We inspect roofs, masts and bridges, and our own workshop builds the equipment that our crews carry.
We need a modular quadcopter drone with a camera gimbal, so that a crew can take a first look without hiring a lift.

1. We will build 50 a year. It is a middle-priced tool: cost matters, but a lost working day costs us more than a better part.
2. It carries the action camera we own: 90 g, 59 mm wide, 41 high and 21 deep. The lens is 22 mm across, stands 8 mm proud, and sits 15 mm left of and 6 mm above the body's centre as the camera looks. It records on its own card, so no picture link is needed.
3. The picture stays steady and level while the craft banks 35° or flies 25° nose-down. The camera pans 80° to each side without turning the craft, and looks straight down in level hover.
4. It hovers for 12 minutes on 80% of one of our packs, at about 290 W. The packs are 14.8 V, 5.2 Ah, 437 g, 133 x 45 x 34 mm, with an XT60 plug.
5. Take-off mass is 1.8 kg, with camera and pack.
6. Ready to fly, it fits a van shelf 700 mm wide, 600 deep and 400 high.
7. A crew can replace a damaged arm, with its motor, at the van with hand tools and no soldering. The pack changes without tools.
8. It survives a landing at four times its own weight on two feet. On flat ground the camera stays 20 mm clear at every angle.
9. It flies in dry weather from 0 to 40 °C, and is stored without its pack in parked vans at up to 60 °C.
10. It holds position and heading by satellite, reports to the ground by radio, and lands itself when the pack runs low.

# The design

## Two kilograms on four propellers

Pack and camera alone weigh 527 g. All bought parts, without screws and wiring, add up to 1.34 kg. Prints, plates, screws and leads bring the estimate to 2.06 kg, over the 1.8 kg asked, so I size for 2.06:

- Hover: 2.06 × 9.81 = 20.2 N, or 5.05 N a rotor.
- Full thrust: about 9 N a rotor, an estimate to be tested.
- Heavy landing: 4 × 20.2 = 81 N on two feet, about 40 N each.

The pack gives 14.8 × 5.2 × 0.8 = 61.6 Wh, which at 290 W lasts 12.7 minutes. With 240 mm propellers the ideal hover power is about 138 W, so the drive must be 48% efficient overall.

## The main choices

| Question | Taken | Rejected |
|---|---|---|
| Propeller | 240 mm | 203 mm: 290 × 240/203 = 343 W, only 10.8 minutes. 279 mm: moved out to keep the same side clearance to the body, 621 + 4 × 19.5 = 699 mm across on a 700 mm shelf |
| Camera | ahead of the nose, hung from the top rails | under the belly: legs at least 43 mm taller to keep 20 mm of ground clearance, and in the picture |
| Arm tube | carbon, 16 x 14 | 12 x 10: resonates near 153 Hz, on the rotors' 150 Hz |
| Arm root | bolted | folding: a hinge that the shelf does not call for |
| Gimbal drive | direct brushless motors | geared servos: their play shows in the picture |

Rotor centres are 381 mm apart across and 298 along. The pack sits aft, centred 145 mm behind the middle, against the gimbal 176 mm ahead. The centre of mass should fall within 5 mm of the rotors' centre, to be confirmed by weighing.

## A body of four tubes

Two lower tubes, 84 mm apart, carry legs and deck. Two upper rails, 66 mm apart, run on past the nose and carry the gimbal. Printed connectors at each end hold the arm roots between the two pairs. In a heavy landing the gimbal, about 0.35 kg, puts 7 N on each rail, 55 mm ahead of its holder: 7 × 55 / 58 mm³ = 7 MPa.

## Arms and the rotors' notes

From socket to motor is 95 mm. Stiffness is 3 × 60,000 × 1,331 / 95³ = 279 N/mm. With about 120 g at the tip and a rigid root, the arm rings near 240 Hz, against 150 Hz at 9,000 rpm. The printed root will lower that somewhat, which is to be tested. Two blades also beat twice a turn: 225 Hz in hover, at 9,000 × √(5.05 / 9) = 6,740 rpm. The arm's note must therefore be worked out with its root, and the arm stiffened if the two meet. Stress is no issue: at the cross-bolt hole, 9 N × 112 mm / 93 mm³ = 11 MPa, and even five times that at the hole's edge is far below the 300 MPa or more that such tube bears.

Each arm is held in two identical socket halves. A cone on the connector centres the root, and two M3 bolts hold it. At 0.25 N m a bolt pulls 250 / (0.2 × 3) = 417 N. Over the washer's 29 mm² that is 14 MPa on PETG, so these bolts need a torque driver.

## Legs that want to spread

The legs splay 30°. A foot load of 40 N bends a leg by 40 × 0.5 × 129 = 2,580 N mm, or 45 MPa in a 10 x 8 carbon tube. The same load tries to open the bracket with 40 × 59 = 2,360 N mm. The bracket's lower bar, 4 x 18 mm, would see 49 MPa if it bent alone, too much for PETG. The deck is therefore screwed across the bracket's top as a strut. Bar and deck, 27.6 mm apart, then share the moment as 86 N of pull and push, and the bar sees 1.2 MPa. That holds for a front or rear pair of feet; on two feet of one side the bar bends as well, which is still to be worked out.

## Three axes without gears

| Axis | Needed | Motor gives |
|---|---|---|
| Rotor | about 0.086 N m in hover, 0.153 at full thrust | 0.10 lasting, 0.155 peak |
| Pan | 0.02 N m per g sideways (255 g, 8 mm off axis) | 0.04 lasting, 0.08 peak |
| Roll, pitch | about 0.001 N m when balanced | 0.04 lasting, 0.08 peak |

The needs are estimates to be tested. Every motor runs on its own two ball bearings. Slots in the roll arm and cradle trim balance by 1.5 mm each way. Two posts stop the pan at 96°, past its 90° of travel, to save the leads. Four silicone balls between two plates keep rotor vibration from the camera.

## A compass above twenty amperes

Hover draws 290 / 14.8 = 20 A through a pair of leads 7.2 mm apart. Straight on the rails, 64 mm above them, the compass would see about 7 µT, a third of the earth's horizontal field. On a 105 mm mast it is about 176 mm away and sees 0.9 µT.

## Pieces, materials and processes

The most numerous pieces run to 400 a year, too few to repay a mould.

| Pieces | Material | Process |
|---|---|---|
| Connectors, rail holders, saddle, sockets, leg brackets, hangers, cradle, hood, whip holder | PETG | printed, laid so that clamps and arms bend along the layers |
| Body tubes, rails, arms, legs | carbon fibre | bought cut; 126 g in all, against 220 g in aluminium |
| Decks, damper plates | phenolic laminate | drilled and routed |
| Motor plates | aluminium 6061-T6 | laser cut |
| Roll arm | aluminium 5052-H32 | laser cut, one bend |
| Tube clamps, yaw arm | aluminium 6061-T6 | milled |
| Mast fittings, pitch hub | aluminium 6061-T6 | turned |
| Mast | aluminium 7075-T6 | sawn, two flats milled |
| Power and sensor boards | FR4 | etched, soldered |

Motors, propellers, speed controllers, flight controller, radios, satellite receiver and gimbal controller are bought.

## Leads

The pack feeds a power module and then a board under the deck, with an XT30 socket for each arm. Arm leads run inside the tube, leave at its tip and loop back to the speed controller tied below. A nylon sleeve keeps them off the cross bolt. Gimbal leads hang in slack loops between ties, so that each axis can turn.

## Building it and changing an arm

Legs, connectors and deck go on the body tubes first, then the electronics, the arms, and the top frame with its rails. The mast follows. The gimbal slides on from the front until its plate meets the nose connector. Pack and propellers come last.

To change an arm, unplug its power and signal leads, take out the four root bolts at that end, and ease the top frame up so that the root clears its 1.5 mm cone.

## Check against the brief

The model that follows still lacks a lighter craft, without which thrust is short, and a clear view at full pan. Both must be settled before release.

| Need | Verdict |
|---|---|
| 1 Volume, cost | suits 50 a year; not costed, so parts and hours must be priced before release |
| 2 Camera | met: 0.3 mm play in the cradle, held by two screws |
| 3 Angles | angles met, clear view at full pan missed (see below): roll 45° each way, pitch 40° up and 90° down, pan 90° each way. At 80° of pan toward the low side of a 35° bank the camera needs 34° of upward pitch; with 30° the level picture would be missed beyond 60° of pan. The 40° leave 5° for the give of the damper balls. The cradle's back turns within 35 mm of the pitch axis, and the roll arm's screw heads stand 36 mm behind it. The hood rises at most 50 mm above the roll axis, and the yaw arm's lowest screws lie 52 mm above it. The camera's lead slackens as it looks up. Steadiness to be tested |
| 4 Hover | 12.7 minutes at 290 W by estimate; to be tested |
| 5 Mass | missed: about 2.06 kg against 1.8. The 0.26 over must come off all 2.06 − 0.53 = 1.53 kg besides pack and camera, bought parts too, as sockets and connectors weigh only about 0.26 together, even printed solid. Lighter parts are still to be found and weighed, and the frame's strength and stiffness then have to be worked out again |
| 6 Shelf | met: 621 x 538 x 332 mm on 700 x 600 x 400 |
| 7 Repair | no soldering, hand tools only; arm change to be tested. Pack: met, with two straps and a plug |
| 8 Landing | legs calculated, the brackets' lower bars only for a front or rear pair of feet; the whole to be tested. Camera clearance met: 27 mm at 45° roll, against 20 |
| 9 Climate | dry use only; flight at 0 and 40 °C to be tested, as cold takes charge from the pack and heat takes margin from the motors; creep of clamped PETG at 60 °C to be tested, and a more heat-resistant plastic taken if the joints slacken |
| 10 Holding, landing | equipment fitted; to be tested in flight |

Thrust is only 36 / 20.2 = 1.8 times the weight, so it should carry nothing more. Multirotors are usually given twice, to recover from gusts, so I don't accept this: at 1.8 kg it becomes 36 / 17.7 = 2.0, if the test bears out 9 N a rotor. If not, it takes stronger motors, and their added weight must be saved as well.

Still open, as the buyer has yet to answer:

- No fuse stands before a rotor, since one that opened would drop the craft. The pack's plug is the only isolator. A short in an arm can burn its leads, and the buyer must be asked about that risk.
- With the pack out, the centre of mass lies only about 28 mm behind the front feet, so packs are changed on level ground. Saving 0.26 kg near the middle brings that down to 64 − 36 × 1.62 / 1.36 = 21 mm. If level ground can't be promised, the front legs must stand further ahead.
- At full pan a rotor disc reaches down to 25° above the lens's axis, and the speed controller under the arm's tip to about 19°. Both will show in wide shots. Toward the low side of a bank beyond about 25°, the camera pitches up so far that it looks through that disc, and the blades sweep the middle of the picture. The gimbal must move lower, with longer legs to keep its ground clearance, or further ahead, unless the buyer allows this.

design.py (build123d, millimetres) builds the pieces and their assembly, and ends with product, the parts list, where each made piece names the folder of its shop programs. Its other words: bodies: what moves as one, the first standing still; joins: how the copies of a body hold; joints: a tree, each at 0 in the pose drawn; cables: drawn only; order: each copy with the way it comes from, and how far; show: about six seconds of the product at work; yearly: how many are made in a year; spec: the ratings, loads, sizes and flows of such a product; drives: what moves each axis; tools: tool points with their payload; balances: it walks, flies, swims or balances. Part 1 of 3:

FILE: design.py
"""Modular camera quadcopter. The nose points to -y; +x is the craft's left side."""
import math

from build123d import *


# ---------------------------------------------------------------- fasteners
# Every M3 nut is a lock nut. Screws in inserts take a thread lock made for plastics (Loctite 425); anaerobic grades craze PETG, and go on all-metal joints only
# Torque on prints, over the lock's own, for 15 MPa at most: M3 0.25 N m at the arm roots, 0.15 elsewhere; M2.5 0.04. The washers under heads come captive
M3_CLEAR = 3.4  # in prints
M3_PLATE = 3.2  # in plates
M25_CLEAR = 2.9
M2_CLEAR = 2.2
M25_SUNK = 4.9  # round a sunk head
NUT_AF, NUT_H, NUT_TRAP, NUT_SLOT_H = 5.5, 2.4, 5.8, 4.3
INSERT_D, SMALL_INSERT_D = 4, 3.5  # M3, M2.5
WASHER_T = 0.5
CAP_HEADS = {2: (3.8, 2, 1.5), 2.5: (4.5, 2.5, 2), 3: (5.5, 3, 2.5)}  # ISO 4762: across, high, key

# ---------------------------------------------------------------- body
TUBE_D, TUBE_WALL, TUBE_BORE = 10, 1, 10.1  # body tubes, rails and legs, and their slit seats
TUBE_X, TUBE_Z = 42, 132  # lower tubes
BODY_END, TUBE_PROUD = 128, 3
RAIL_X, RAIL_Z, RAIL_FRONT = 33, 200, 216
SLIT, LEAD_IN = 1.2, 0.6
CLAMP_OFFSET = 9.5  # from a tube to the screw that shuts its seat
CONNECTOR_T, CONNECTOR_HALF, CONNECTOR_DROP, JAW_TIP = 14, 59, 12, 26
CONNECTOR_NUT_Z = 7.5
SEAT_T, SEAT_IN = 12, 38
NOSE_HOLDER_Y, NOSE_HOLDER_T = 121, 22
EAR_TOP, EAR_IN, EAR_NUT_Z = 9, 18, -5.5
HOLDER_WING_T = 10
SADDLE_T, SADDLE_TOP, SADDLE_DROP = 14, -1, 12

# ---------------------------------------------------------------- decks
PLATE_T, DECK_T = 2, 2.5
DECK_Z, DECK_HALF, DECK_END, DECK_NOSE = 140, 42, 90, 112
TRAY_HALF, TRAY_END = 26, 202  # battery tray
DECK_SCREW_X = 34
POST_X, POST_YS, POST_H, POST_LUG = 42, (-82, -5), 30, 5  # outside the rails, where a driver reaches
DECK_TOP = DECK_Z + DECK_T
RADIO_DECK_Z = DECK_TOP + POST_H
RADIO_DECK_TOP = RADIO_DECK_Z + PLATE_T
RADIO_DECK_END = -40  # behind it the flight controller's sockets lie open

# ---------------------------------------------------------------- legs
LEG_YS, LEG_SPLAY, LEG_L = (-64, 86), 30, 147
LEG_OFFSET = 13.5  # between the axes of leg and body tube
LEG_MOUTH, LEG_BORE, LEG_WALL = 12, 10.3, 4  # epoxy fills the play
BRACKET_T, BRACKET_SCREW_X, BRACKET_EAR, BRACKET_NUT_Z = 18, 9, 6, 4.5
BRACKET_TIE_T, BRACKET_WINDOW = 4, 14  # the bar from leg to leg, and half the way of the leads above it
FOOT_FLOOR, FOOT_H, FOOT_BORE = 4, 22, 9.7
FOOT_PROFILE = [(0, 0), (6, 0), (7.5, 1.5), (7.5, 4), (9.5, 5), (9.5, 8), (8, 9), (8, 10), (9.5, 11), (9.5, 14), (8, 15), (8, 18), (6.5, 19), (6.5, FOOT_H)]
SPLAY_SIN, SPLAY_COS = math.sin(math.radians(LEG_SPLAY)), math.cos(math.radians(LEG_SPLAY))
FOOT_TIP_Z = max(r * SPLAY_SIN - h * SPLAY_COS for r, h in FOOT_PROFILE)
FOOT_REACH = (TUBE_Z - LEG_OFFSET * SPLAY_SIN - FOOT_TIP_Z) / SPLAY_COS  # along the leg, from the tube to the sole
LEG_SEAT = LEG_L + FOOT_FLOOR - FOOT_REACH

# ---------------------------------------------------------------- arms, along each from its root
ROOT_X, ROOT_Y, ARM_Z, ARM_SWEEP, ARM_REACH = 54, 110, 166, 16, 142
ARM_D, ARM_WALL, ARM_START, ARM_L = 16, 1, 12, 162
ROOT_D, SOCKET_W, SOCKET_H, SOCKET_END = 32, 24, 12, 47
SOCKET_RELIEF, LEAD_BORE = 0.4, 12
ROOT_BOLTS = [(3, 10.5), (3, -10.5)]
PILOT_D, PILOT_H, PILOT_PLAY = 9, 1.5, 0.15  # the cone that centres a root on its seat
CROSS_BOLT = 30
SLEEVE_D, SLEEVE_L, SLEEVE_HOLE = 5, 18, 5.2  # keeps the leads off the cross bolt
CLAMP_SPAN, CLAMP_T, CLAMP_HALF, CLAMP_TOP = 58, 6, 15.5, 13
CLAMP_BORE, CLAMP_RING, CLAMP_STEP, CLAMP_JAW, CLAMP_EAR, CLAMP_LEAD_IN = 16.05, 10.5, 9, 5, 5, 0.4
CLAMP_SCREW_Y, CLAMP_SLIT, CLAMP_CORNER = 12.5, 1, 2.5
MOTOR_PLATE_T = 1.5
MOTOR_HOLES = [(8, 0), (-8, 0), (0, 9.5), (0, -9.5)]  # 16 x 19 pattern of 22 mm outrunners
MOTOR_D, MOTOR_BASE_D, MOTOR_BASE_T, BELL_FROM, BELL_TO, MOTOR_H, STUD_D, STUD_L = 28, 25, 3.5, 5, 22, 26, 6, 11
STATOR_D, STATOR_FROM, STATOR_H, SLOTS, POLES = 22, 7.5, 12, 12, 14
SHAFT_D, BEARING_D, BEARING_W, BEARING_TUBE_D = 4, 8, 3, 10
MOTOR_BEARING_ZS = (2, 19)
HUB_D, HUB_H = 16, 16
# radius, chord, angle, leading edge ahead of the axis, its height, thickness
BLADE = [(5, 10, 26, 4.5, 7, 4), (14, 14, 28, 6, 7.5, 3.2), (25, 24, 26, 9.5, 7.5, 2.6), (37, 30, 22, 11.5, 7.5, 2.3), (52, 28, 19, 10.5, 7, 2),
         (72, 22.5, 16, 8.5, 6.5, 1.7), (92, 17.5, 13, 6.5, 6.5, 1.4), (108, 14, 11, 5, 6.5, 1.2), (120, 11.5, 10, 4, 6.5, 1)]
PROP_ANGLES = (50, -53, -56, -50)
ESC_L, ESC_W, ESC_T, ESC_AT, TIE_AT = 58, 25, 9, 141, 125
TIE_W, TIE_T = 3.6, 1.2

# ---------------------------------------------------------------- avionics
BOARD_SIZE, BOARD_R, BOARD_T, BOARD_HOLES, BOARD_Y, BOARD_POST = 54, 3, 1.6, 45, 12, 10
BATTERY_PADS = [(5, 20), (-5, 20)]  # plus, minus
XT30, XT30_NOSE, XT30_PITCH, XT30_PLUG_L = (10.2, 5.2, 4), (8.4, 3.6, 5), 5, 11
XT30_PIN, XT60_PIN, XT60_PITCH, PIN_SPRING = 2, 3.5, 7.2, 0.04  # split pins, and how far they spring in their bores
ARM_OUTLETS = [((-sx * 22, sy * 9.5), sy * 90) for sy in (-1, 1) for sx in (1, -1)]  # place on the board, and the way from minus to plus
BATTERY_PAD_HOLE, ARM_PAD_HOLE, GIMBAL_PLUG = 4.4, 1.8, (0, -22)
BATTERY, BATTERY_Y, TAPE_T = (45, 133, 34), 145, 1
STRAP_YS, STRAP_W, STRAP_T = (103, 180), 16, 1.5
AUTOPILOT, AUTOPILOT_Y, FOAM_T, FOAM_SIZE = (50, 81, 16), -10, 4, (36, 70)
PORT_X, PORT_PITCH = 14, 11  # its two rows of sockets
RECEIVER, RECEIVER_AT = (12, 26, 13), (33, 20)
TELEMETRY, TELEMETRY_AT = (26, 36, 10), (-27, -59)
POWER_MODULE, POWER_MODULE_Y = (21, 26, 10), 78
XT60, XT60_NOSE, XT60_FLANGE, XT60_SCREW_X = (16, 8, 10), (13.4, 6, 7.5), (34, 16, 3), 12.5  # XT60E-M panel socket and its plug
PLUG_Z, TONGUE_T = 121, 6  # a finger fits between plug and tray
ANTENNA_AT, ANTENNA_H, SMA_D, SMA_HOLE = (-8, -90), 157, 6.35, 6.5
WHIP_Y, WHIP_LEAN, WHIP_X, WHIP_SEAT, WHIP_D, WHIP_L, WHIP_SCREW_Y = -55, 16, 5.5, 4, 3, 108, 9
WHIP_FLANGE_T = 3
MAST_Y, MAST_D, MAST_L, MAST_TIE_Z = 82, 4, 105, 282
MAST_FLAT, MAST_FLAT_W, FITTING_FLOOR = 1.5, 4, 3  # flats clock the compass, and the rod stops in both fittings
FITTING_D, FITTING_T, FITTING_STEM, FITTING_H, FITTING_BORE, FITTING_HOLE_X, FITTING_SET_Z = 25, 2, 10, 20, 4.1, 9, 14
FITTING_FILLET, FITTING_LEAD_IN = 0.8, 0.5
GPS_D, GPS_H = 54, 12

# ---------------------------------------------------------------- gimbal
GIMBAL_Y, BALL_X, BALL_Y = -176, 34, 32
DAMPER_Z, DAMPER_T, DAMPER_GAP, DAMPER_HOLE, LOBE_R = 152, 1.5, 8.5, 8, 11
BALL_D, BALL_LIP_D, BALL_LIPS = 16.5, 14, (2, 4.5)
HANGER_Y, HANGER_T, HANGER_POST_X, HANGER_POST_H, HOOK_R, HOOK_MOUTH = 31, 10, 14, 15, 9, 8
HOOK_TURN, HOOK_LEAN = 80, 35  # of a hook's mouth and of its arm, from upright
HOOK_FORK = [(-2.3, -3), (-0.8, -22), (0.2, -22), (1, -3)]  # the slit of an arm: across it and along it, from the rail
HOOK_SCREW, HOOK_HEAD, HOOK_INSERT = 8.5, -4.7, 5.5  # the screw that draws it shut: down the arm, then across it
CONTROLLER, CONTROLLER_Y, CONTROLLER_HOLES, CONTROLLER_POST = (62, 24), 33, (54, 17), 14
SOCKET_PITCH = 8.2
CAN_D, CAN_H, CAN_END, CAN_PCD, CAN_SHAFT = 29, 23, 5, 20, 16
CAN_BEARING_ZS = (1, 14)
ROLL_Z, PITCH_AHEAD = 81, 22
YAW_POSE, ROLL_POSE, PITCH_POSE = 20, -22, 19
PAD_W, PAD_T, NECK_W, NECK_T, NECK_DROP, NECK_SLOT, YAW_CORNER = 20, 4, 10, 8, 22, (6, 13), 3
PAD_NOSE, STOP_AT, STOP_D, STOP_L = 15.5, (13, 14.5), 6, 25  # the upper pad's nose meets a post 6 degrees past each end of the pan
ROLL_ARM_T, ROLL_ARM_Y, ROLL_ARM_X, ROLL_ARM_W, ROLL_BEND_R, ROLL_DISC_D, PITCH_DISC_D, SHAFT_HOLE = 2.5, 16, 27, 16, 3, 30, 35, 8
ROLL_ARM_HOLE = 2.5
CAMERA, CAMERA_FACE_T = (59, 21, 41), 2  # GoPro HERO4
CAMERA_X, CAMERA_FRONT, CAMERA_Z = -22, -10, -1  # the roll and pitch axes run through the centres of what they turn
TRIM = 1.5  # each way, in the slots that balance roll and pitch
LENS_X, LENS_Z, LENS_D, LENS_H = CAMERA_X + 15, 6, 22, 8
CRADLE_T, CRADLE_PLAY, CRADLE_REACH, CRADLE_BOSS_T, LUG_Z, LUG_D = 3, 0.3, 10, 5, 24.5, 8
CAMERA_PAD, CAMERA_PAD_X, CAMERA_GAP = (30, 36, 1.5), CAMERA_X + 12, 1  # foam, squeezed by a third
PITCH_HUB_D, PITCH_HUB_T, PITCH_HUB_STEM, PITCH_HUB_H = 22, 4, 10, 12
PITCH_HUB_HOLE_X, PITCH_HUB_SET_Z, PITCH_HUB_GRIP = 8, 8, 2.3  # its two screws, its set screw, and the print under a head
SHAFT_PLAY, SHAFT_FLAT, SHAFT_FLAT_L = 0.02, 1.5, 4
HOOD_FLANGE_T, HOOD_ROOT, HOOD_MOUTH, HOOD_DEPTH, HOOD_WALL = 5, (34, 31), (40, 48), 20, 1.6
SENSOR_SIZE, SENSOR_R, SENSOR_T, SENSOR_X = (24, 18), 1.5, 1, -8
SENSOR_PLUG = (8.5, 0)
INLINE_PLUG, INLINE_AT = (4.5, 7, 13), (-9.5, -16.5)  # the white plug in the sensor's lead: ahead of the pitch axis, and below it
LEAD_TIE_W, LEAD_TIE_T, BUNDLE_T, NECK_TIE_Z, ROLL_TIE_X = 2.5, 1, 2, 124.5, 19

DAMPER_TOP_Z = DAMPER_Z + DAMPER_T + DAMPER_GAP
HANGER_Z = DAMPER_Z + DAMPER_T + HANGER_POST_H
YAW_ARM_Z = DAMPER_TOP_Z - CAN_H
ROLL_PAD_Y = ROLL_ARM_Y + ROLL_ARM_T + CAN_H
CAMERA_BACK = CAMERA_FRONT + CAMERA[1]
CRADLE_FLOOR = CAMERA_BACK + CAMERA_GAP
CRADLE_BACK = CRADLE_FLOOR + CRADLE_T
CRADLE_SIDE = CAMERA_X + CAMERA[0] / 2 + CRADLE_PLAY
PITCH_HUB_X = CRADLE_SIDE + CRADLE_BOSS_T
CAN_HOLES = [(CAN_PCD / 2 * math.cos(math.radians(a)), CAN_PCD / 2 * math.sin(math.radians(a))) for a in (45, 135, 225, 315)]
UP = (Align.CENTER, Align.CENTER, Align.MIN)
DOWN = (Align.CENTER, Align.CENTER, Align.MAX)
SIDES = (1, -1)


def both_sides(half):
    """A closed outline from its right half."""
    return half + [(-x, y) for x, y in reversed(half) if x]


def corners(x, y):
    return [(sx * x, sy * y) for sy in (-1, 1) for sx in SIDES]


def root_bolts(root_y):
    """The bolts of both arm roots, seen from an end of the body."""
    left = [(Pos(ROOT_X, root_y) * Rot(0, 0, -ARM_SWEEP) * Pos(*at)).position for at in ROOT_BOLTS]
    return [(sx * p.X, p.Y) for p in left for sx in SIDES]


# ================================================================ printed frame pieces
def lead_in(bore):
    """Chamfers the mouth of a tube seat that runs along y."""
    for side in SIDES:
        Cone(bore / 2 + LEAD_IN, bore / 2 - LEAD_IN, 2 * LEAD_IN, align=UP, rotation=(90 * side, 0, 0), mode=Mode.SUBTRACT)


def seat_outline(points, radius):
    with BuildSketch() as seat:
        Polygon(*points, align=None)
        fillet(seat.vertices().group_by(Axis.Y)[-1], radius)
        mirror(about=Plane.YZ)
    return seat.sketch


NOSE_SEAT = [(SEAT_IN, 0), (CONNECTOR_HALF, 0), (CONNECTOR_HALF, 3), (72, 19), (72, 35), (SEAT_IN, 35)]
TAIL_SEAT = [(SEAT_IN, 0), (CONNECTOR_HALF, 0), (70, 11), (70, 34), (SEAT_IN, 34)]
NOSE_WING = [(SEAT_IN, 5), (50, 5), (66, 19), (66, 27), (SEAT_IN, 27)]


def connector(seat, seat_radius):
    """Origin on the outer face, level with the body tubes; +y runs into the craft."""
    top, bar = ARM_Z - SOCKET_H - TUBE_Z, DECK_Z - TUBE_Z
    screws = [(sx * (TUBE_X - CLAMP_OFFSET), CONNECTOR_T / 2) for sx in SIDES]
    seats = seat_outline(seat, seat_radius)
    with BuildPart() as block:
        with BuildSketch(Plane.XZ) as face:
            Polygon(*both_sides([(TUBE_X, SLIT / 2), (TUBE_X, -SLIT / 2), (JAW_TIP + 4, -SLIT / 2), (JAW_TIP, -5), (JAW_TIP, -9), (JAW_TIP + 3, -CONNECTOR_DROP),
                                 (CONNECTOR_HALF - 5, -CONNECTOR_DROP), (CONNECTOR_HALF, -7), (CONNECTOR_HALF, top), (SEAT_IN, top), (JAW_TIP, bar)]), align=None)
            fillet(face.vertices().filter_by_position(Axis.Y, -CONNECTOR_DROP, -4), 3)
            with Locations((TUBE_X, 0), (-TUBE_X, 0)):
                Circle(TUBE_BORE / 2, mode=Mode.SUBTRACT)
        extrude(amount=-CONNECTOR_T)
        extrude(Pos(0, 0, top - SEAT_T) * seats, amount=SEAT_T, dir=(0, 0, 1))
        with Locations(*[(sx * TUBE_X, y, 0) for sx in SIDES for y in (0, CONNECTOR_T)]):
            lead_in(TUBE_BORE)
        with Locations(*screws):
            Cylinder(M3_CLEAR / 2, 4 * top, mode=Mode.SUBTRACT)
        with BuildSketch(Plane.XY.offset(CONNECTOR_NUT_Z)):  # nut traps
            with Locations(*screws):
                RegularPolygon(NUT_TRAP / 2, 6, major_radius=False)
        extrude(amount=top, mode=Mode.SUBTRACT)
        with Locations(*[(x, y, top) for x, y in root_bolts(BODY_END - ROOT_Y)]):
            Cylinder(INSERT_D / 2, 8, align=DOWN, mode=Mode.SUBTRACT)  # inserts of the arm bolts
        with Locations(*[(sx * ROOT_X, BODY_END - ROOT_Y, top) for sx in SIDES]):
            Cone(PILOT_D / 2, PILOT_D / 2 - PILOT_H, PILOT_H, align=UP)
    return block.part


def make_nose_connector():
    return connector(NOSE_SEAT, 2)


def make_tail_connector():
    bar, level = connector(TAIL_SEAT, 15), PLUG_Z - TUBE_Z
    wide, low = XT60_FLANGE[0] / 2 + 1, level - XT60_FLANGE[1] / 2
    with BuildPart() as block:
        add(bar)
        with BuildSketch(Plane.XZ) as tongue:  # carries the battery socket, which slides in from below with its leads on
            Polygon(*both_sides([(wide, low), (wide, SLIT)]), align=None)
            fillet(tongue.vertices().group_by(Axis.Y)[0], 3)
            with Locations((0, level + XT60[1] / 2 + 0.3)):
                Rectangle(XT60[0] + 0.6, XT60_FLANGE[1], align=(Align.CENTER, Align.MAX), mode=Mode.SUBTRACT)
        extrude(amount=-TONGUE_T)
        with Locations(*[Pos(sx * XT60_SCREW_X, TONGUE_T, level) * Rot(-90, 0, 0) for sx in SIDES]):
            Cylinder(M3_CLEAR / 2, TONGUE_T, align=DOWN, mode=Mode.SUBTRACT)
            Cylinder(INSERT_D / 2, 4, align=DOWN, mode=Mode.SUBTRACT)
    return block.part


def rail_bridge(outline, thickness, wings=None, bolts=(), traps=()):
    """A bar with a slit ear on each rail. Origin on its outer face, level with the rails."""
    foot = ARM_Z + SOCKET_H - RAIL_Z
    screws = [(sx * (RAIL_X - CLAMP_OFFSET), thickness / 2) for sx in SIDES]
    with BuildPart() as bridge:
        with BuildSketch(Plane.XZ):
            Polygon(*both_sides(outline), align=None)
            with Locations((RAIL_X, 0), (-RAIL_X, 0)):
                Circle(TUBE_BORE / 2, mode=Mode.SUBTRACT)
            Rectangle(2 * RAIL_X, SLIT, mode=Mode.SUBTRACT)
        extrude(amount=-thickness)
        if wings:
            extrude(Pos(0, 0, foot) * wings, amount=HOLDER_WING_T, dir=(0, 0, 1))
        with Locations(*[(sx * RAIL_X, y, 0) for sx in SIDES for y in (0, thickness)]):
            lead_in(TUBE_BORE)
        with Locations(*screws, *bolts, *traps):
            Cylinder(M3_CLEAR / 2, -4 * foot, mode=Mode.SUBTRACT)
        with BuildSketch(Plane.XY.offset(EAR_NUT_Z)):  # nuts slide in from the inner face and lie on a floor
            with Locations(*screws, *traps):
                RegularPolygon(NUT_TRAP / 2, 6, major_radius=False, rotation=30)
                Rectangle(NUT_TRAP, thickness / 2, align=(Align.CENTER, Align.MIN))
        extrude(amount=-NUT_SLOT_H, mode=Mode.SUBTRACT)
    return bridge.part


def make_nose_holder():
    foot = ARM_Z + SOCKET_H - RAIL_Z
    outline = [(10, -16), (16, -18), (30, -18), (34, foot), (50, foot), (50, 3), (44, EAR_TOP), (EAR_IN + 2, EAR_TOP), (EAR_IN, EAR_TOP - 2), (EAR_IN, -1), (10, -7)]
    return rail_bridge(outline, NOSE_HOLDER_T, seat_outline(NOSE_WING, 2), root_bolts(NOSE_HOLDER_Y - ROOT_Y)[:2])


def make_tail_holder():
    foot = ARM_Z + SOCKET_H - RAIL_Z
    outline = [(30, -18), (34, foot), (48, foot), (48, foot + HOLDER_WING_T), (42, -6), (42, 4), (37, EAR_TOP), (EAR_IN + 2, EAR_TOP), (EAR_IN, EAR_TOP - 2), (EAR_IN, -1), (10, -9)]
    return rail_bridge(outline, CONNECTOR_T, seat_outline(TAIL_SEAT, 15), root_bolts(BODY_END - ROOT_Y))


def make_mast_saddle():
    outline = [(37, -SADDLE_DROP), (42, -6), (42, 4), (37, EAR_TOP), (EAR_IN + 2, EAR_TOP), (EAR_IN, EAR_TOP - 2), (EAR_IN, SADDLE_TOP)]
    return rail_bridge(outline, SADDLE_T, traps=[(sx * FITTING_HOLE_X, SADDLE_T / 2) for sx in SIDES])


def make_socket_half():
    """Origin on the arm's axis at the root; the half lies below it, and its twin is turned over."""
    with BuildPart() as half:
        with BuildSketch() as plan:
            Circle(ROOT_D / 2)
            Rectangle(SOCKET_END, SOCKET_W, align=(Align.MIN, Align.CENTER))
            fillet(plan.vertices().filter_by_position(Axis.X, 1, SOCKET_END - 1), 12)
            fillet(plan.vertices().group_by(Axis.X)[-1], 1.5)
        extrude(amount=-SOCKET_H)
        chamfer(half.faces().sort_by(Axis.Z)[0].edges(), 0.5)
        with Locations((ARM_START, 0, 0)):
            Box(SOCKET_END, ROOT_D, 2 * SOCKET_RELIEF, align=(Align.MIN, Align.CENTER, Align.CENTER), mode=Mode.SUBTRACT)  # lets the halves squeeze the tube
        with BuildSketch():  # tube seat, its stop, and the flared way of the leads
            Polygon((-ROOT_D / 2 - 1, 0), (SOCKET_END, 0), (SOCKET_END, ARM_D / 2 + 0.5), (SOCKET_END - 0.5, ARM_D / 2), (ARM_START, ARM_D / 2), (ARM_START, LEAD_BORE / 2),
                    (-6, LEAD_BORE / 2), (-ROOT_D / 2 - 1, LEAD_BORE / 2 + 3), align=None)
        revolve(axis=Axis.X, mode=Mode.SUBTRACT)
        with Locations(*ROOT_BOLTS, (CROSS_BOLT, 0)):
            Cylinder(M3_CLEAR / 2, 3 * SOCKET_H, mode=Mode.SUBTRACT)
        with Locations((CROSS_BOLT, 0)):
            Cylinder(SLEEVE_HOLE / 2, SLEEVE_L + 2 * SOCKET_RELIEF, mode=Mode.SUBTRACT)
        with Locations((0, 0, -SOCKET_H)):
            Cone(PILOT_D / 2 + PILOT_PLAY, PILOT_D / 2 - PILOT_H - PILOT_PLAY, PILOT_H + 2 * PILOT_PLAY, align=UP, mode=Mode.SUBTRACT)
    return half.part


LEG_AXIS = Pos(TUBE_X - LEG_OFFSET * SPLAY_COS, 0, -LEG_OFFSET * SPLAY_SIN) * Rot(0, -LEG_SPLAY, 0)  # z runs up the leg


def make_leg_bracket():
    """For a pair of legs, whose spread the bar between them takes. Origin midway between the body tubes."""
    top, ear, side = DECK_Z - TUBE_Z, TUBE_X + BRACKET_SCREW_X + 5, TUBE_D / 2 + LEG_WALL
    outer, inner = [(LEG_AXIS * Pos(sx * side, 0, -LEG_MOUTH)).position for sx in SIDES]
    bar = inner.Z + BRACKET_TIE_T
    with BuildPart() as bracket:
        with BuildSketch(Plane.XZ) as face:
            Polygon((0, bar), (0, inner.Z), (inner.X, inner.Z), (outer.X, outer.Z), (TUBE_X + TUBE_D / 2, -BRACKET_EAR), (ear, -BRACKET_EAR), (ear, top),
                    (BRACKET_WINDOW, top), (BRACKET_WINDOW, 2), (inner.X - BRACKET_TIE_T, bar), align=None)
            fillet(face.vertices().group_by(Axis.X)[-1], 1.5)
            with Locations((TUBE_X, 0)):
                Circle(TUBE_BORE / 2, mode=Mode.SUBTRACT)
                Rectangle(ear, SLIT, align=(Align.MIN, Align.CENTER), mode=Mode.SUBTRACT)
        extrude(amount=BRACKET_T / 2, both=True)
        with Locations((TUBE_X, BRACKET_T / 2, 0), (TUBE_X, -BRACKET_T / 2, 0)):
            lead_in(TUBE_BORE)
        with BuildSketch(LEG_AXIS * Pos(0, 0, LEG_SEAT)):  # leg socket; its roof prints as a short bridge
            Circle(LEG_BORE / 2)
            Polygon(*both_sides([(3.6, 3.6), (1.9, LEG_BORE / 2 + 0.15)]), align=None)
        extrude(amount=-LEG_SEAT - LEG_MOUTH - 1, mode=Mode.SUBTRACT)
        with Locations(LEG_AXIS * Pos(0, 0, -LEG_MOUTH)):
            Cone(LEG_BORE / 2 + 0.5, LEG_BORE / 2 - 0.5, 1, align=UP, mode=Mode.SUBTRACT)
        with Locations((TUBE_X + BRACKET_SCREW_X, 0)):
            Cylinder(M3_CLEAR / 2, 4 * top, mode=Mode.SUBTRACT)
        with BuildSketch(Plane.XY.offset(BRACKET_NUT_Z)):  # nut trap
            with Locations((TUBE_X + BRACKET_SCREW_X, 0)):
                RegularPolygon(NUT_TRAP / 2, 6, major_radius=False, rotation=30)
        extrude(amount=top, mode=Mode.SUBTRACT)
        with Locations((DECK_SCREW_X, 0, top)):
            Cylinder(INSERT_D / 2, 4.8, align=DOWN, mode=Mode.SUBTRACT)  # insert of the deck screw
        mirror(about=Plane.YZ)
    return bracket.part


def make_whip_holder():
    with BuildPart() as holder:
        with BuildSketch():
            RectangleRounded(18, 2 * WHIP_SCREW_Y + 9, 4)
        extrude(amount=WHIP_FLANGE_T)
        with BuildSketch(Plane.XZ):
            Polygon(*both_sides([(9, 0), (9, WHIP_FLANGE_T), (12.5, 14), (5, 16.5), (0, 12)]), align=None)
        extrude(amount=4.5, both=True)
        with Locations(*[Pos(sx * WHIP_X, 0, WHIP_SEAT) * Rot(0, sx * WHIP_LEAN, 0) for sx in SIDES]):
            Cylinder(WHIP_D / 2 + 0.15, 20, align=UP, mode=Mode.SUBTRACT)
            Cylinder(1, 20, mode=Mode.SUBTRACT)
        with Locations((0, WHIP_SCREW_Y), (0, -WHIP_SCREW_Y)):
            Cylinder(M3_CLEAR / 2, 4 * WHIP_FLANGE_T, mode=Mode.SUBTRACT)
    return holder.part


# ================================================================ tubes
# Roll-wrapped carbon tube is bought cut to length, its ends broken and sealed. At 60 GPa an arm rings near 240 Hz, above the rotors' 150
BODY_TUBE_L = 2 * (BODY_END + TUBE_PROUD)
RAIL_L = RAIL_FRONT + BODY_END


def tube(d, wall, length):
    with BuildPart() as stock:
        with BuildSketch():
            Circle(d / 2)
            Circle(d / 2 - wall, mode=Mode.SUBTRACT)
        extrude(amount=length)
        chamfer(stock.edges().filter_by(GeomType.CIRCLE), 0.3)
    return stock.part


def make_body_tube():
    return tube(TUBE_D, TUBE_WALL, BODY_TUBE_L)


def make_rail():
    return tube(TUBE_D, TUBE_WALL, RAIL_L)


def make_leg():
    return tube(TUBE_D, TUBE_WALL, LEG_L)


def make_arm_tube():
    with BuildPart() as arm:
        with BuildSketch(Plane.YZ):
            Circle(ARM_D / 2)
            Circle(ARM_D / 2 - ARM_WALL, mode=Mode.SUBTRACT)
        extrude(amount=ARM_L)
        chamfer(arm.edges().filter_by(GeomType.CIRCLE), 0.3)
        with Locations((CROSS_BOLT - ARM_START, 0)):
            Cylinder(SLEEVE_HOLE / 2, 2 * ARM_D, mode=Mode.SUBTRACT)
    return arm.part


MAST_FLAT_ZS = (FITTING_SET_Z - FITTING_FLOOR, MAST_L + FITTING_FLOOR - FITTING_SET_Z)


def make_mast():
    with BuildPart() as mast:
        Cylinder(MAST_D / 2, MAST_L, align=UP)
        with Locations(*[(0, MAST_FLAT, z) for z in MAST_FLAT_ZS]):
            Box(MAST_D, MAST_D, MAST_FLAT_W, align=(Align.CENTER, Align.MIN, Align.CENTER), mode=Mode.SUBTRACT)
    return mast.part


# ================================================================ plates
def make_motor_plate():
    """Origin under the motor; -x runs toward the body."""
    end = CLAMP_SPAN / 2 + CLAMP_T / 2 + 0.5
    half = [(end, 16), (16, 16), (8, 19), (-8, 19), (-16, 16), (-end - 1, 16), (-end - 6, 13), (-70, 13), (-75, 9), (-86, 9)]
    with BuildPart() as plate:
        with BuildSketch() as plan:
            Polygon(*half, *[(x, -y) for x, y in reversed(half)], align=None)
            fillet(plan.vertices(), 2.5)
            Circle(4, mode=Mode.SUBTRACT)  # room for the shaft's clip
            with Locations(*MOTOR_HOLES):
                Circle(M3_PLATE / 2, mode=Mode.SUBTRACT)
            with Locations(*corners(CLAMP_SPAN / 2, CLAMP_SCREW_Y)):
                Circle(M25_CLEAR / 2, mode=Mode.SUBTRACT)
            with Locations((-48, 0), (-70, 0)):
                SlotOverall(17, 7, mode=Mode.SUBTRACT)
            with Locations((-21, 0), (21, 0)):
                SlotOverall(20, 6, rotation=90, mode=Mode.SUBTRACT)  # ways for the phase leads
        extrude(amount=MOTOR_PLATE_T)
    return plate.part


def make_deck():
    """Origin on the underside, at the craft's centre."""
    lugs = [corner for y in POST_YS for corner in ((DECK_HALF, y - 2 * POST_LUG), (POST_X + POST_LUG, y - POST_LUG), (POST_X + POST_LUG, y + POST_LUG), (DECK_HALF, y + 2 * POST_LUG))]
    with BuildPart() as deck:
        with BuildSketch() as plan:
            Polygon(*both_sides([(TRAY_HALF, -DECK_NOSE), (SEAT_IN - 2, -DECK_END - 1), *lugs[1:], (DECK_HALF, DECK_END), (DECK_HALF - 4, DECK_END + 3), (TRAY_HALF, DECK_END + 3), (TRAY_HALF, TRAY_END)]), align=None)
            with Locations(*[(sx * (BATTERY[0] / 2 + 5), y) for sx in SIDES for y in STRAP_YS]):
                Rectangle(10, STRAP_W + 4, mode=Mode.SUBTRACT)  # strap notches
            fillet(plan.vertices(), 1.6)
            with Locations(*[(sx * DECK_SCREW_X, y) for y in LEG_YS for sx in SIDES], *[(sx * POST_X, y) for y in POST_YS for sx in SIDES]):
                Circle(M3_PLATE / 2, mode=Mode.SUBTRACT)
            with Locations((0, BOARD_Y)):
                with GridLocations(BOARD_HOLES, BOARD_HOLES, 2, 2):
                    Circle(M3_PLATE / 2, mode=Mode.SUBTRACT)
            with Locations((28, 58), (-28, 58)):
                SlotOverall(30, 15, rotation=90, mode=Mode.SUBTRACT)  # rear arms' leads
            with Locations((0, -94)):
                SlotOverall(44, 16, mode=Mode.SUBTRACT)  # front arms' and gimbal's leads
            with Locations((0, 44)):
                SlotOverall(26, 12, mode=Mode.SUBTRACT)  # power module's lead
            with Locations((0, -67), (0, 107)):  # windows that save weight
                RectangleRounded(22, 22, 4, mode=Mode.SUBTRACT)
            with Locations((0, 153), (0, 184)):
                RectangleRounded(28, 24, 4, mode=Mode.SUBTRACT)
            with Locations((27, -35), (-27, -35)):
                SlotOverall(34, 12, rotation=90, mode=Mode.SUBTRACT)
        extrude(amount=DECK_T)
    return deck.part


def make_radio_deck():
    front, back, side, inner = POST_YS[0] - POST_LUG, POST_YS[1] + POST_LUG, POST_X + POST_LUG, POST_X - POST_LUG
    with BuildPart() as deck:
        with BuildSketch() as plan:
            Polygon(*both_sides([(16, front - 10), (24, front), (side, front), (side, back), (inner, back), (inner, RADIO_DECK_END + 6), (inner - 6, RADIO_DECK_END)]), align=None)
            fillet(plan.vertices(), 4)
            with Locations(*[(sx * POST_X, y) for y in POST_YS for sx in SIDES], (0, WHIP_Y + WHIP_SCREW_Y), (0, WHIP_Y - WHIP_SCREW_Y)):
                Circle(M3_PLATE / 2, mode=Mode.SUBTRACT)
            with Locations(ANTENNA_AT):
                Circle(SMA_HOLE / 2, mode=Mode.SUBTRACT)  # SMA bulkhead socket
            with Locations((0, WHIP_Y)):
                SlotOverall(14, 5, mode=Mode.SUBTRACT)
            with Locations((-TELEMETRY_AT[0], TELEMETRY_AT[1] - 3)):
                RectangleRounded(22, 30, 4, mode=Mode.SUBTRACT)
        extrude(amount=PLATE_T)
    return deck.part


STOP_POSTS = [(sx * STOP_AT[0], STOP_AT[1]) for sx in SIDES]


def make_upper_damper_plate():
    with BuildPart() as plate:
        with BuildSketch() as plan:
            Rectangle(2 * BALL_X - 8, 2 * BALL_Y + 14)
            with Locations(*corners(BALL_X, BALL_Y)):
                Circle(LOBE_R)
            fillet(plan.vertices().filter_by(lambda v: abs(v.X) < BALL_X), 6)
            with Locations(*corners(BALL_X, BALL_Y)):
                Circle(DAMPER_HOLE / 2, mode=Mode.SUBTRACT)
            with Locations(*corners(HANGER_POST_X, HANGER_Y)):
                Circle(5, mode=Mode.SUBTRACT)  # the hangers' posts pass freely
            Circle(SHAFT_HOLE / 2, mode=Mode.SUBTRACT)
            with Locations(*CAN_HOLES):
                Circle(M2_CLEAR / 2, mode=Mode.SUBTRACT)
            with Locations(*STOP_POSTS):
                Circle(M3_PLATE / 2, mode=Mode.SUBTRACT)
        extrude(amount=DAMPER_T)
    return plate.part


CONTROLLER_POSTS = [(x, CONTROLLER_Y + y) for x, y in corners(CONTROLLER_HOLES[0] / 2, CONTROLLER_HOLES[1] / 2)]


def make_lower_damper_plate():
    with BuildPart() as plate:
        with BuildSketch() as plan:
            with Locations((0, 3.5)):
                RectangleRounded(2 * BALL_X, 2 * BALL_Y + 21, 2)
            with Locations(*corners(BALL_X, BALL_Y)):
                Circle(LOBE_R)
            fillet(plan.vertices().filter_by(lambda v: abs(v.X) <= BALL_X + 0.01 and v.Y < BALL_Y), 6)
            with Locations((0, -BODY_END - GIMBAL_Y)):  # the rear edge stops on the nose connector as the gimbal slides home
                RectangleRounded(2 * (BALL_X + LOBE_R), -BODY_END - GIMBAL_Y - BALL_Y + 2, 2, align=(Align.CENTER, Align.MAX))
            with Locations(*corners(BALL_X, BALL_Y)):
                Circle(DAMPER_HOLE / 2, mode=Mode.SUBTRACT)
            with Locations(*corners(HANGER_POST_X, HANGER_Y), *CONTROLLER_POSTS):
                Circle(M3_PLATE / 2, mode=Mode.SUBTRACT)
            with BuildSketch(mode=Mode.SUBTRACT):  # the yaw motor, its lead and the stop posts hang through
                Circle(CAN_D / 2 + 7)
                with Locations(*STOP_POSTS):
                    Circle(STOP_D / 2 + 3.5)
        extrude(amount=DAMPER_T)
    return plate.part


# ================================================================ metal pieces
def clamp_outline():
    ear = CLAMP_TOP - CLAMP_EAR
    with BuildSketch() as face:
        Polygon((-CLAMP_HALF, CLAMP_TOP), (-CLAMP_HALF, ear), (-CLAMP_RING, ear), (-CLAMP_RING, -CLAMP_RING), (CLAMP_STEP, -CLAMP_RING), (CLAMP_STEP, -CLAMP_JAW),
                (CLAMP_HALF, -CLAMP_JAW), (CLAMP_HALF, CLAMP_TOP), align=None)
        fillet(face.vertices().filter_by(lambda v: (v.X, v.Y) in ((-CLAMP_RING, ear), (CLAMP_STEP, -CLAMP_JAW), (CLAMP_STEP, -CLAMP_RING))), CLAMP_CORNER)
        fillet(face.vertices().filter_by(lambda v: (v.X, v.Y) == (-CLAMP_RING, -CLAMP_RING)), 8)
        fillet(face.vertices().filter_by(lambda v: abs(v.X) == CLAMP_HALF), 0.8)
    return face.sketch


def make_tube_clamp():
    """Origin on the tube's axis, which runs along x; the slit side is +y."""
    outline = clamp_outline()
    with BuildPart() as clamp:
        extrude(Plane.YZ * outline, amount=CLAMP_T / 2, both=True)
        Cylinder(CLAMP_BORE / 2, CLAMP_T, rotation=(0, 90, 0), mode=Mode.SUBTRACT)
        chamfer(clamp.edges().filter_by(GeomType.CIRCLE).filter_by(lambda e: abs(e.radius - CLAMP_BORE / 2) < 0.01), CLAMP_LEAD_IN)
        with Locations((0, CLAMP_SCREW_Y, 0), (0, -CLAMP_SCREW_Y, CLAMP_TOP - CLAMP_EAR)):
            Cylinder(2.5 / 2, 2 * CLAMP_EAR + 4, mode=Mode.SUBTRACT)  # tapped M2.5
        with Locations((0, CLAMP_SCREW_Y, 0)):
            Cylinder(M25_CLEAR / 2, CLAMP_TOP, align=UP, mode=Mode.SUBTRACT)
        Box(CLAMP_T, CLAMP_HALF, CLAMP_SLIT, align=(Align.CENTER, Align.MIN, Align.MIN), mode=Mode.SUBTRACT)
    return clamp.part


def make_mast_fitting():
    drill_point = FITTING_BORE / 2 / math.tan(math.radians(59))
    with BuildPart() as fitting:
        with BuildSketch(Plane.XZ) as half:
            Polygon((FITTING_BORE / 2, FITTING_FLOOR), (0, FITTING_FLOOR - drill_point), (0, 0), (FITTING_D / 2, 0), (FITTING_D / 2, FITTING_T), (FITTING_STEM / 2, FITTING_T),
                    (FITTING_STEM / 2, FITTING_H - 1), (FITTING_STEM / 2 - 1, FITTING_H), (FITTING_BORE / 2 + FITTING_LEAD_IN, FITTING_H), (FITTING_BORE / 2, FITTING_H - FITTING_LEAD_IN), align=None)
            fillet(half.vertices().filter_by(lambda v: (v.X, v.Y) == (FITTING_STEM / 2, FITTING_T)), FITTING_FILLET)
        revolve(axis=Axis.Z)
        with Locations((FITTING_HOLE_X, 0), (-FITTING_HOLE_X, 0)):
            Cylinder(M3_PLATE / 2, 3 * FITTING_T, mode=Mode.SUBTRACT)
        with Locations((0, 0, FITTING_SET_Z)):
            Cylinder(3 / 2, FITTING_STEM, align=UP, rotation=(-90, 0, 0), mode=Mode.SUBTRACT)  # tapped M3
    return fitting.part


def make_pitch_hub():
    """Origin on the face that the cradle is screwed to; the bore is reamed H7 for the pitch motor's shaft."""
    stem, bore = PITCH_HUB_STEM / 2, SHAFT_D / 2
    with BuildPart() as hub:
        with BuildSketch(Plane.XZ) as half:
            Polygon((bore, 0), (PITCH_HUB_D / 2, 0), (PITCH_HUB_D / 2, PITCH_HUB_T), (stem, PITCH_HUB_T), (stem, PITCH_HUB_H - 1), (stem - 1, PITCH_HUB_H),
                    (bore + FITTING_LEAD_IN, PITCH_HUB_H), (bore, PITCH_HUB_H - FITTING_LEAD_IN), align=None)
            fillet(half.vertices().filter_by(lambda v: (v.X, v.Y) == (stem, PITCH_HUB_T)), FITTING_FILLET)
        revolve(axis=Axis.Z)
        with Locations((PITCH_HUB_HOLE_X, 0), (-PITCH_HUB_HOLE_X, 0)):
            Cylinder(2.5 / 2, PITCH_HUB_T, align=UP, mode=Mode.SUBTRACT)  # tapped M2.5
        with Locations((0, 0, PITCH_HUB_SET_Z)):
            Cylinder(3 / 2, PITCH_HUB_STEM, align=UP, rotation=(0, 90, 0), mode=Mode.SUBTRACT)  # tapped M3
    return hub.part


YAW_DROP = YAW_ARM_Z - ROLL_Z
NECK_SLOT_Z = -PAD_T - 2.5 - NECK_SLOT[1] / 2


def yaw_arm_outline():
    back, neck, knee = ROLL_PAD_Y + PAD_T, NECK_T / 2, -YAW_DROP + CAN_D / 2 + 2.5
    with BuildSketch() as side:
        Polygon((-PAD_NOSE, 0), (-PAD_NOSE, -PAD_T), (-neck, -PAD_T), (-neck, -NECK_DROP), (ROLL_PAD_Y, knee), (ROLL_PAD_Y, -YAW_DROP - PAD_W / 2), (back, -YAW_DROP - PAD_W / 2),
                (back, knee + 6), (neck, -NECK_DROP + 4), (neck, -PAD_T), (PAD_W / 2, -PAD_T), (PAD_W / 2, 0), align=None)
        fillet(side.vertices().filter_by(lambda v: abs(v.X) == neck or abs(v.Y - knee) < 7), YAW_CORNER)
    return side.sketch


def make_yaw_arm():
    """Origin on the yaw motor's bell; +y points away from the camera."""
    outline = yaw_arm_outline()
    with BuildPart() as arm:
        extrude(Plane.YZ * outline, amount=PAD_W / 2, both=True)
        with Locations(*[(sx * (NECK_W + PAD_W) / 2, 0, -PAD_T) for sx in SIDES]):
            Box(PAD_W, 3 * ROLL_PAD_Y, YAW_DROP - PAD_T - PAD_W / 2, align=DOWN, mode=Mode.SUBTRACT)  # the arm is slimmer than its two pads
        with BuildSketch(Plane.XZ):
            with Locations((0, NECK_SLOT_Z)):
                SlotOverall(NECK_SLOT[1], NECK_SLOT[0], rotation=90)
        extrude(amount=NECK_T / 2 + YAW_CORNER, both=True, mode=Mode.SUBTRACT)
        with Locations(*CAN_HOLES):
            Cylinder(M2_CLEAR / 2, 2 * PAD_T, mode=Mode.SUBTRACT)
        with Locations(*[(x, ROLL_PAD_Y, z - YAW_DROP) for x, z in CAN_HOLES]):
            Cylinder(M2_CLEAR / 2, PAD_T, align=UP, rotation=(-90, 0, 0), mode=Mode.SUBTRACT)
        with Locations((0, ROLL_PAD_Y, -YAW_DROP)):
            Cylinder(SHAFT_HOLE / 2, PAD_T, align=UP, rotation=(-90, 0, 0), mode=Mode.SUBTRACT)  # room for the roll motor's shaft end
    return arm.part


def make_roll_arm():
    """Origin on the roll axis, which runs along y, under the yaw axis."""
    outer = ROLL_ARM_X + ROLL_ARM_T
    with BuildPart() as arm:
        with BuildSketch() as plan:
            Polygon((0, ROLL_ARM_Y), (ROLL_ARM_X, ROLL_ARM_Y), (ROLL_ARM_X, -PITCH_AHEAD), (outer, -PITCH_AHEAD), (outer, ROLL_ARM_Y + ROLL_ARM_T), (0, ROLL_ARM_Y + ROLL_ARM_T), align=None)
            fillet(plan.vertices().filter_by(lambda v: (v.X, v.Y) == (ROLL_ARM_X, ROLL_ARM_Y)), ROLL_BEND_R)
            fillet(plan.vertices().filter_by(lambda v: (v.X, v.Y) == (outer, ROLL_ARM_Y + ROLL_ARM_T)), ROLL_BEND_R + ROLL_ARM_T)
        extrude(amount=ROLL_ARM_W / 2, both=True)
        roll_seat = Pos(0, ROLL_ARM_Y, 0) * Rot(-90, 0, 0)
        pitch_seat = Pos(ROLL_ARM_X, -PITCH_AHEAD, 0) * Rot(0, 90, 0)
        for seat, across in ((roll_seat, ROLL_DISC_D), (pitch_seat, PITCH_DISC_D)):
            with Locations(seat):
                Cylinder(across / 2, ROLL_ARM_T, align=UP)
                Cylinder(SHAFT_HOLE / 2, ROLL_ARM_T, align=UP, mode=Mode.SUBTRACT)
        with BuildSketch(roll_seat):  # slots that trim the roll balance
            with Locations(*CAN_HOLES):
                SlotCenterToCenter(2 * TRIM, ROLL_ARM_HOLE)
        with BuildSketch(pitch_seat):
            with Locations(*CAN_HOLES):
                Circle(ROLL_ARM_HOLE / 2)
        extrude(amount=ROLL_ARM_T, mode=Mode.SUBTRACT)
    return arm.part


# ================================================================ printed gimbal pieces
HOOK_Z = RAIL_Z - HANGER_Z
HOOK = Pos(RAIL_X, 0, HOOK_Z) * Rot(0, HOOK_LEAN, 0)  # z runs up the arm, and x outward across it
HOOK_SEAT = HOOK * Pos(HOOK_HEAD, 0, -HOOK_SCREW) * Rot(0, -90, 0)
HOOK_NUT = HOOK * Pos(HOOK_INSERT, 0, -HOOK_SCREW) * Rot(0, 90, 0)


def make_hanger():
    """Origin in the middle of its sole. Each forked arm ends in a hook that opens outward; a screw across the fork clamps it on the rail."""
    with BuildPart() as hanger:
        with BuildSketch(Plane.XZ):
            Polygon((0, 0), (19, 0), (24, 12), (RAIL_X + 2, HOOK_Z - 8), (RAIL_X - 7, HOOK_Z + 5.5), (12, 8), (9, 6), (0, 6), align=None)
            with Locations((RAIL_X, HOOK_Z)):
                Circle(HOOK_R)
                Circle(TUBE_BORE / 2, mode=Mode.SUBTRACT)
                Rectangle(2 * HOOK_R, HOOK_MOUTH, rotation=90 - HOOK_TURN, align=(Align.MIN, Align.CENTER), mode=Mode.SUBTRACT)
                Polygon(*HOOK_FORK, rotation=-HOOK_LEAN, align=None, mode=Mode.SUBTRACT)
        extrude(amount=HANGER_T / 2, both=True)
        with Locations((RAIL_X, HANGER_T / 2, HOOK_Z), (RAIL_X, -HANGER_T / 2, HOOK_Z)):
            lead_in(TUBE_BORE)
        with Locations(HOOK_SEAT):
            Cylinder(M25_CLEAR / 2, HOOK_INSERT - HOOK_HEAD, align=DOWN, mode=Mode.SUBTRACT)
            Cylinder(M25_SUNK / 2, 4, align=UP, mode=Mode.SUBTRACT)
        with Locations(HOOK_NUT):
            Cylinder(SMALL_INSERT_D / 2, 8, mode=Mode.SUBTRACT)
        with Locations((HANGER_POST_X, 0)):
            Cylinder(INSERT_D / 2, 7, align=UP, mode=Mode.SUBTRACT)  # insert of the post
        mirror(about=Plane.YZ)
    return hanger.part


def make_cradle():
    """Origin level with the camera's middle, by the pitch axis, which runs along x; the lens looks to -y."""
    top, end, wall = CAMERA[2] / 2 + CRADLE_PLAY, CAMERA_X - CRADLE_REACH, CRADLE_SIDE + CRADLE_T
    back, boss = Plane.XZ.offset(-CRADLE_BACK), PITCH_HUB_D / 2 + 1.5
    tab = INLINE_AT[1] - INLINE_PLUG[2] / 2 + 1
    slots = [(0, sz * PITCH_HUB_HOLE_X - CAMERA_Z) for sz in SIDES]
    with BuildPart() as cradle:
        with BuildSketch(back):
            with Locations(((wall + end) / 2, 0)):
                RectangleRounded(wall - end, 2 * (top + CRADLE_T), CRADLE_T)
        extrude(amount=CRADLE_T + CAMERA_GAP + 10)
        with BuildSketch(back):  # pillars, on which the hood's lugs are drawn tight
            with Locations((LENS_X, 0)):
                SlotOverall(2 * LUG_Z + LUG_D, LUG_D, rotation=90)
        extrude(amount=CRADLE_BACK - CAMERA_FRONT)
        with BuildSketch(Plane.YZ.offset(CRADLE_SIDE)):  # seat of the pitch hub and of the inline plug
            with Locations((0, -CAMERA_Z)):
                Polygon((CRADLE_BACK, -boss), (CRADLE_BACK, boss), (-4, boss), (-7, boss - 3), (-7, -5), (CAMERA_FRONT, -8), (CAMERA_FRONT, tab), (-7, tab), (3, -boss), align=None)
        extrude(amount=CRADLE_BOSS_T)
        with Locations((CRADLE_SIDE, CRADLE_FLOOR, 0)):
            Box(2 * CAMERA[0], 2 * CAMERA[1], 2 * top, align=(Align.MAX, Align.MAX, Align.CENTER), mode=Mode.SUBTRACT)  # the camera's bed
        with Locations((LENS_X, 0, LUG_Z), (LENS_X, 0, -LUG_Z)):
            Cylinder(M3_CLEAR / 2, 2 * CAMERA[1], rotation=(90, 0, 0), mode=Mode.SUBTRACT)
        for across, deep in ((M25_CLEAR, CRADLE_BOSS_T), (M25_SUNK, CRADLE_BOSS_T - PITCH_HUB_GRIP)):  # slots that trim the pitch balance
            with BuildSketch(Plane.YZ.offset(CRADLE_SIDE)):
                with Locations(*slots):
                    SlotCenterToCenter(2 * TRIM, across)
            extrude(amount=deep, mode=Mode.SUBTRACT)
    return cradle.part


def make_lens_hood():
    """Origin on the camera's face, on the lens's axis, which runs along z. Its flange presses the camera into the foam pad."""
    lugs = [(0, LUG_Z - LENS_Z), (0, -LUG_Z - LENS_Z)]
    with BuildPart() as hood:
        for wall, mode in ((0, Mode.ADD), (HOOD_WALL, Mode.SUBTRACT)):
            for height, (wide, high), radius in ((HOOD_FLANGE_T, HOOD_ROOT, 10), (HOOD_FLANGE_T + HOOD_DEPTH, HOOD_MOUTH, 13)):
                with BuildSketch(Plane.XY.offset(height)):
                    RectangleRounded(wide - 2 * wall, high - 2 * wall, radius - wall)
            loft(mode=mode)
        with BuildSketch(Plane.YZ) as cut:  # a long petal above, short sides and chin
            Polygon((-30, 14), (9, 14), (20, 26), (20, 35), (-30, 35), align=None)
            fillet(cut.vertices().group_by(Axis.Y)[0].sort_by(Axis.X)[-1], 12)
        extrude(amount=HOOD_MOUTH[0], both=True, mode=Mode.SUBTRACT)
        with BuildSketch():
            RectangleRounded(*HOOD_ROOT, 10)
            with Locations((0, -LENS_Z)):
                SlotOverall(2 * LUG_Z + LUG_D + 2, LUG_D + 2, rotation=90)
            Circle(LENS_D / 2 + 0.3, mode=Mode.SUBTRACT)
            with Locations(*lugs):
                Circle(INSERT_D / 2, mode=Mode.SUBTRACT)
        extrude(amount=HOOD_FLANGE_T)
    return hood.part


# ================================================================ circuit boards
def make_power_board():
    with BuildPart() as board:
        with BuildSketch():
            RectangleRounded(BOARD_SIZE, BOARD_SIZE, BOARD_R)
            with GridLocations(BOARD_HOLES, BOARD_HOLES, 2, 2):
                Circle(M3_PLATE / 2, mode=Mode.SUBTRACT)
            with Locations(*BATTERY_PADS):
                Circle(BATTERY_PAD_HOLE / 2, mode=Mode.SUBTRACT)
            with Locations(*[at for at, turn in ARM_OUTLETS]):
                with GridLocations(1, XT30_PITCH, 1, 2):
                    Circle(ARM_PAD_HOLE / 2, mode=Mode.SUBTRACT)
        extrude(amount=BOARD_T)
    return board.part


def make_sensor_board():
    with BuildPart() as board:
        with BuildSketch():
            RectangleRounded(*SENSOR_SIZE, SENSOR_R)
        extrude(amount=SENSOR_T)
    return board.part

# ================================================================ bought drive units
def make_motor_base():
    with BuildPart() as base:
        with BuildSketch():
            Circle(MOTOR_BASE_D / 2)
        extrude(amount=MOTOR_BASE_T)
        chamfer(base.edges().group_by(Axis.Z)[0], 0.6)
        with Locations((0, 0, 1.5)):
            with PolarLocations(MOTOR_BASE_D / 2 - 0.5, 4, 45):
                Cylinder(5, MOTOR_BASE_T, align=UP, mode=Mode.SUBTRACT)  # air inlets, through which the copper shows
        Cylinder(BEARING_TUBE_D / 2, MOTOR_BEARING_ZS[1] + BEARING_W, align=UP)
        Cylinder(BEARING_D / 2 - 0.7, MOTOR_H, align=UP, mode=Mode.SUBTRACT)
        Cylinder(BEARING_D / 2, MOTOR_BEARING_ZS[0] + BEARING_W, align=UP, mode=Mode.SUBTRACT)
        with Locations((0, 0, MOTOR_BEARING_ZS[1])):
            Cylinder(BEARING_D / 2, BEARING_W, align=UP, mode=Mode.SUBTRACT)
        with Locations(*MOTOR_HOLES):
            Cylinder(3 / 2, MOTOR_BASE_T, align=UP, mode=Mode.SUBTRACT)
    return base.part


def make_motor_stator():
    with BuildPart() as stator:
        with BuildSketch(Plane.XY.offset(STATOR_FROM)):
            Circle(STATOR_D / 2)
            Circle(STATOR_D / 2 - 0.8, mode=Mode.SUBTRACT)
            with PolarLocations(STATOR_D / 2, SLOTS, 180 / SLOTS):
                Rectangle(3, 1.4, mode=Mode.SUBTRACT)
            with PolarLocations(8.2, SLOTS):
                Rectangle(4.6, 1.6)
            Circle(6.2)
            Circle(BEARING_TUBE_D / 2, mode=Mode.SUBTRACT)
        extrude(amount=STATOR_H)
    return stator.part


def make_motor_windings():
    with BuildPart() as coils:
        with BuildSketch(Plane.XY.offset(MOTOR_BASE_T + 0.5)):
            with PolarLocations(8.2, SLOTS):
                Polygon((-1.8, -1.5), (1.7, -2.3), (1.7, 2.3), (-1.8, 1.5), align=None)
        extrude(amount=BELL_TO - MOTOR_BASE_T - 1)
        with BuildSketch(Plane.XY.offset(MOTOR_BASE_T + 0.5)):  # wires from coil to coil
            Circle(7.5)
            Circle(5.6, mode=Mode.SUBTRACT)
        extrude(amount=1.5)
        with Locations((0, 0, STATOR_FROM)):
            with PolarLocations(8.2, SLOTS):
                Box(5, 1.6, STATOR_H, align=UP, mode=Mode.SUBTRACT)
    return coils.part


def make_motor_bell():
    inner = MOTOR_D / 2 - 1.1
    with BuildPart() as bell:
        with BuildSketch(Plane.XZ):
            Polygon((0, 0.4), (SHAFT_D / 2, 0.4), (SHAFT_D / 2, 1.3), (1.6, 1.3), (1.6, 1.95), (SHAFT_D / 2, 1.95), (SHAFT_D / 2, BELL_TO + 0.05), (2.7, BELL_TO + 0.05), (2.7, BELL_TO + 1), (10, BELL_TO + 1),
                    (inner, BELL_TO - 1), (inner, BELL_FROM), (MOTOR_D / 2, BELL_FROM), (MOTOR_D / 2, BELL_TO - 0.5), (MOTOR_D / 2 - 0.5, BELL_TO + 0.3), (10.5, MOTOR_H - 1), (7, MOTOR_H - 1), (7, MOTOR_H),
                    (STUD_D / 2, MOTOR_H), (STUD_D / 2, MOTOR_H + STUD_L - 0.6), (STUD_D / 2 - 0.6, MOTOR_H + STUD_L), (0, MOTOR_H + STUD_L), align=None)
        revolve(axis=Axis.Z)
        with BuildSketch(Plane.XY.offset(BELL_TO - 0.5)):
            with PolarLocations(10, 6):
                RectangleRounded(4, 6.5, 1.5)
        extrude(amount=4, mode=Mode.SUBTRACT)  # air outlets
        with Locations((0, 0, STATOR_FROM - 0.5)):
            with PolarLocations(STATOR_D / 2 + 0.3, POLES):
                Box(1.7, 4, STATOR_H + 1, align=(Align.MIN, Align.CENTER, Align.MIN))  # magnets
    return bell.part


def make_motor_bearing():
    with BuildPart() as bearing:  # MR84ZZ
        Cylinder(BEARING_D / 2, BEARING_W, align=UP)
        with BuildSketch(Plane.XY, Plane.XY.offset(BEARING_W)):
            Circle(BEARING_D / 2 - 0.6)
            Circle(SHAFT_D / 2 + 0.6, mode=Mode.SUBTRACT)
        extrude(amount=0.3, both=True, mode=Mode.SUBTRACT)
        Cylinder(SHAFT_D / 2 + 0.02, BEARING_W, align=UP, mode=Mode.SUBTRACT)
    return bearing.part


def make_motor_clip():
    with BuildPart() as clip:
        with BuildSketch(Plane.XY.offset(1.35)):
            Circle(3.2)
            Circle(1.6, mode=Mode.SUBTRACT)
            Rectangle(5, 2.6, align=(Align.MIN, Align.CENTER), mode=Mode.SUBTRACT)
        extrude(amount=0.6)
    return clip.part


def aerofoil(hand, radius, chord, angle, ahead, height, thickness):
    """A cambered section across a blade that runs along x; hand 1 leads with +y."""
    cos, sin = math.cos(math.radians(angle)), math.sin(math.radians(angle))

    def point(t, side):
        rise = 0.18 * chord * t * (1 - t) + side * (1.3 * thickness * math.sqrt(t) * (1 - t) + 0.2 * t)
        return radius, hand * (ahead - t * chord * cos - rise * sin), height - t * chord * sin + rise * cos

    stations = (1, 0.75, 0.5, 0.28, 0.12, 0.03)
    points = [point(t, 1) for t in stations] + [point(0, 0)] + [point(t, -1) for t in reversed(stations)]
    return Face(Wire([Edge.make_spline(points, parameters=list(range(len(points)))), Edge.make_line(points[-1], points[0])]))


def propeller(hand):
    """9.4 x 5 inch, with a self-tightening M6 hub. Origin on the motor's seat."""
    sections = [aerofoil(hand, *row) for row in BLADE]
    with BuildPart() as prop:
        with BuildSketch(Plane.XZ):
            with BuildLine():
                Polyline((4, HUB_H - 1), (3, HUB_H), (0, HUB_H), (0, 0), (HUB_D / 2, 0), (HUB_D / 2, 8))
                TangentArc((HUB_D / 2, 8), (4, HUB_H - 1), tangent=(0, 1))
            make_face()
        revolve(axis=Axis.Z)
        blade = loft(sections, mode=Mode.PRIVATE)
        with PolarLocations(0, 2):
            add(blade)
        Cylinder(STUD_D / 2, STUD_L + 2, align=UP, mode=Mode.SUBTRACT)
        with PolarLocations(HUB_D / 2, 2, 90):
            Box(2.4, 2, 2.5, align=UP, mode=Mode.SUBTRACT)  # notches in the hub's skirt
        with BuildSketch(Plane.XY.offset(HUB_H - 1.6)):  # seam of the cap
            Circle(HUB_D / 2)
            Circle(3.8, mode=Mode.SUBTRACT)
        extrude(amount=0.3, mode=Mode.SUBTRACT)
    return prop.part


def make_propeller_ccw():
    return propeller(1)


def make_propeller_cw():
    return propeller(-1)


def make_speed_controller():
    with BuildPart() as esc:  # board, heat plate and capacitor in a shrunk sleeve
        Box(ESC_L, ESC_W, ESC_T, align=DOWN)
        fillet(esc.edges().filter_by(Axis.X), 3)
        with Locations((16, 0, -ESC_T + 3)):
            Cylinder(4.2, ESC_W - 5, rotation=(90, 0, 0))
        chamfer(esc.faces().filter_by(Axis.X).edges(), 1)
    return esc.part
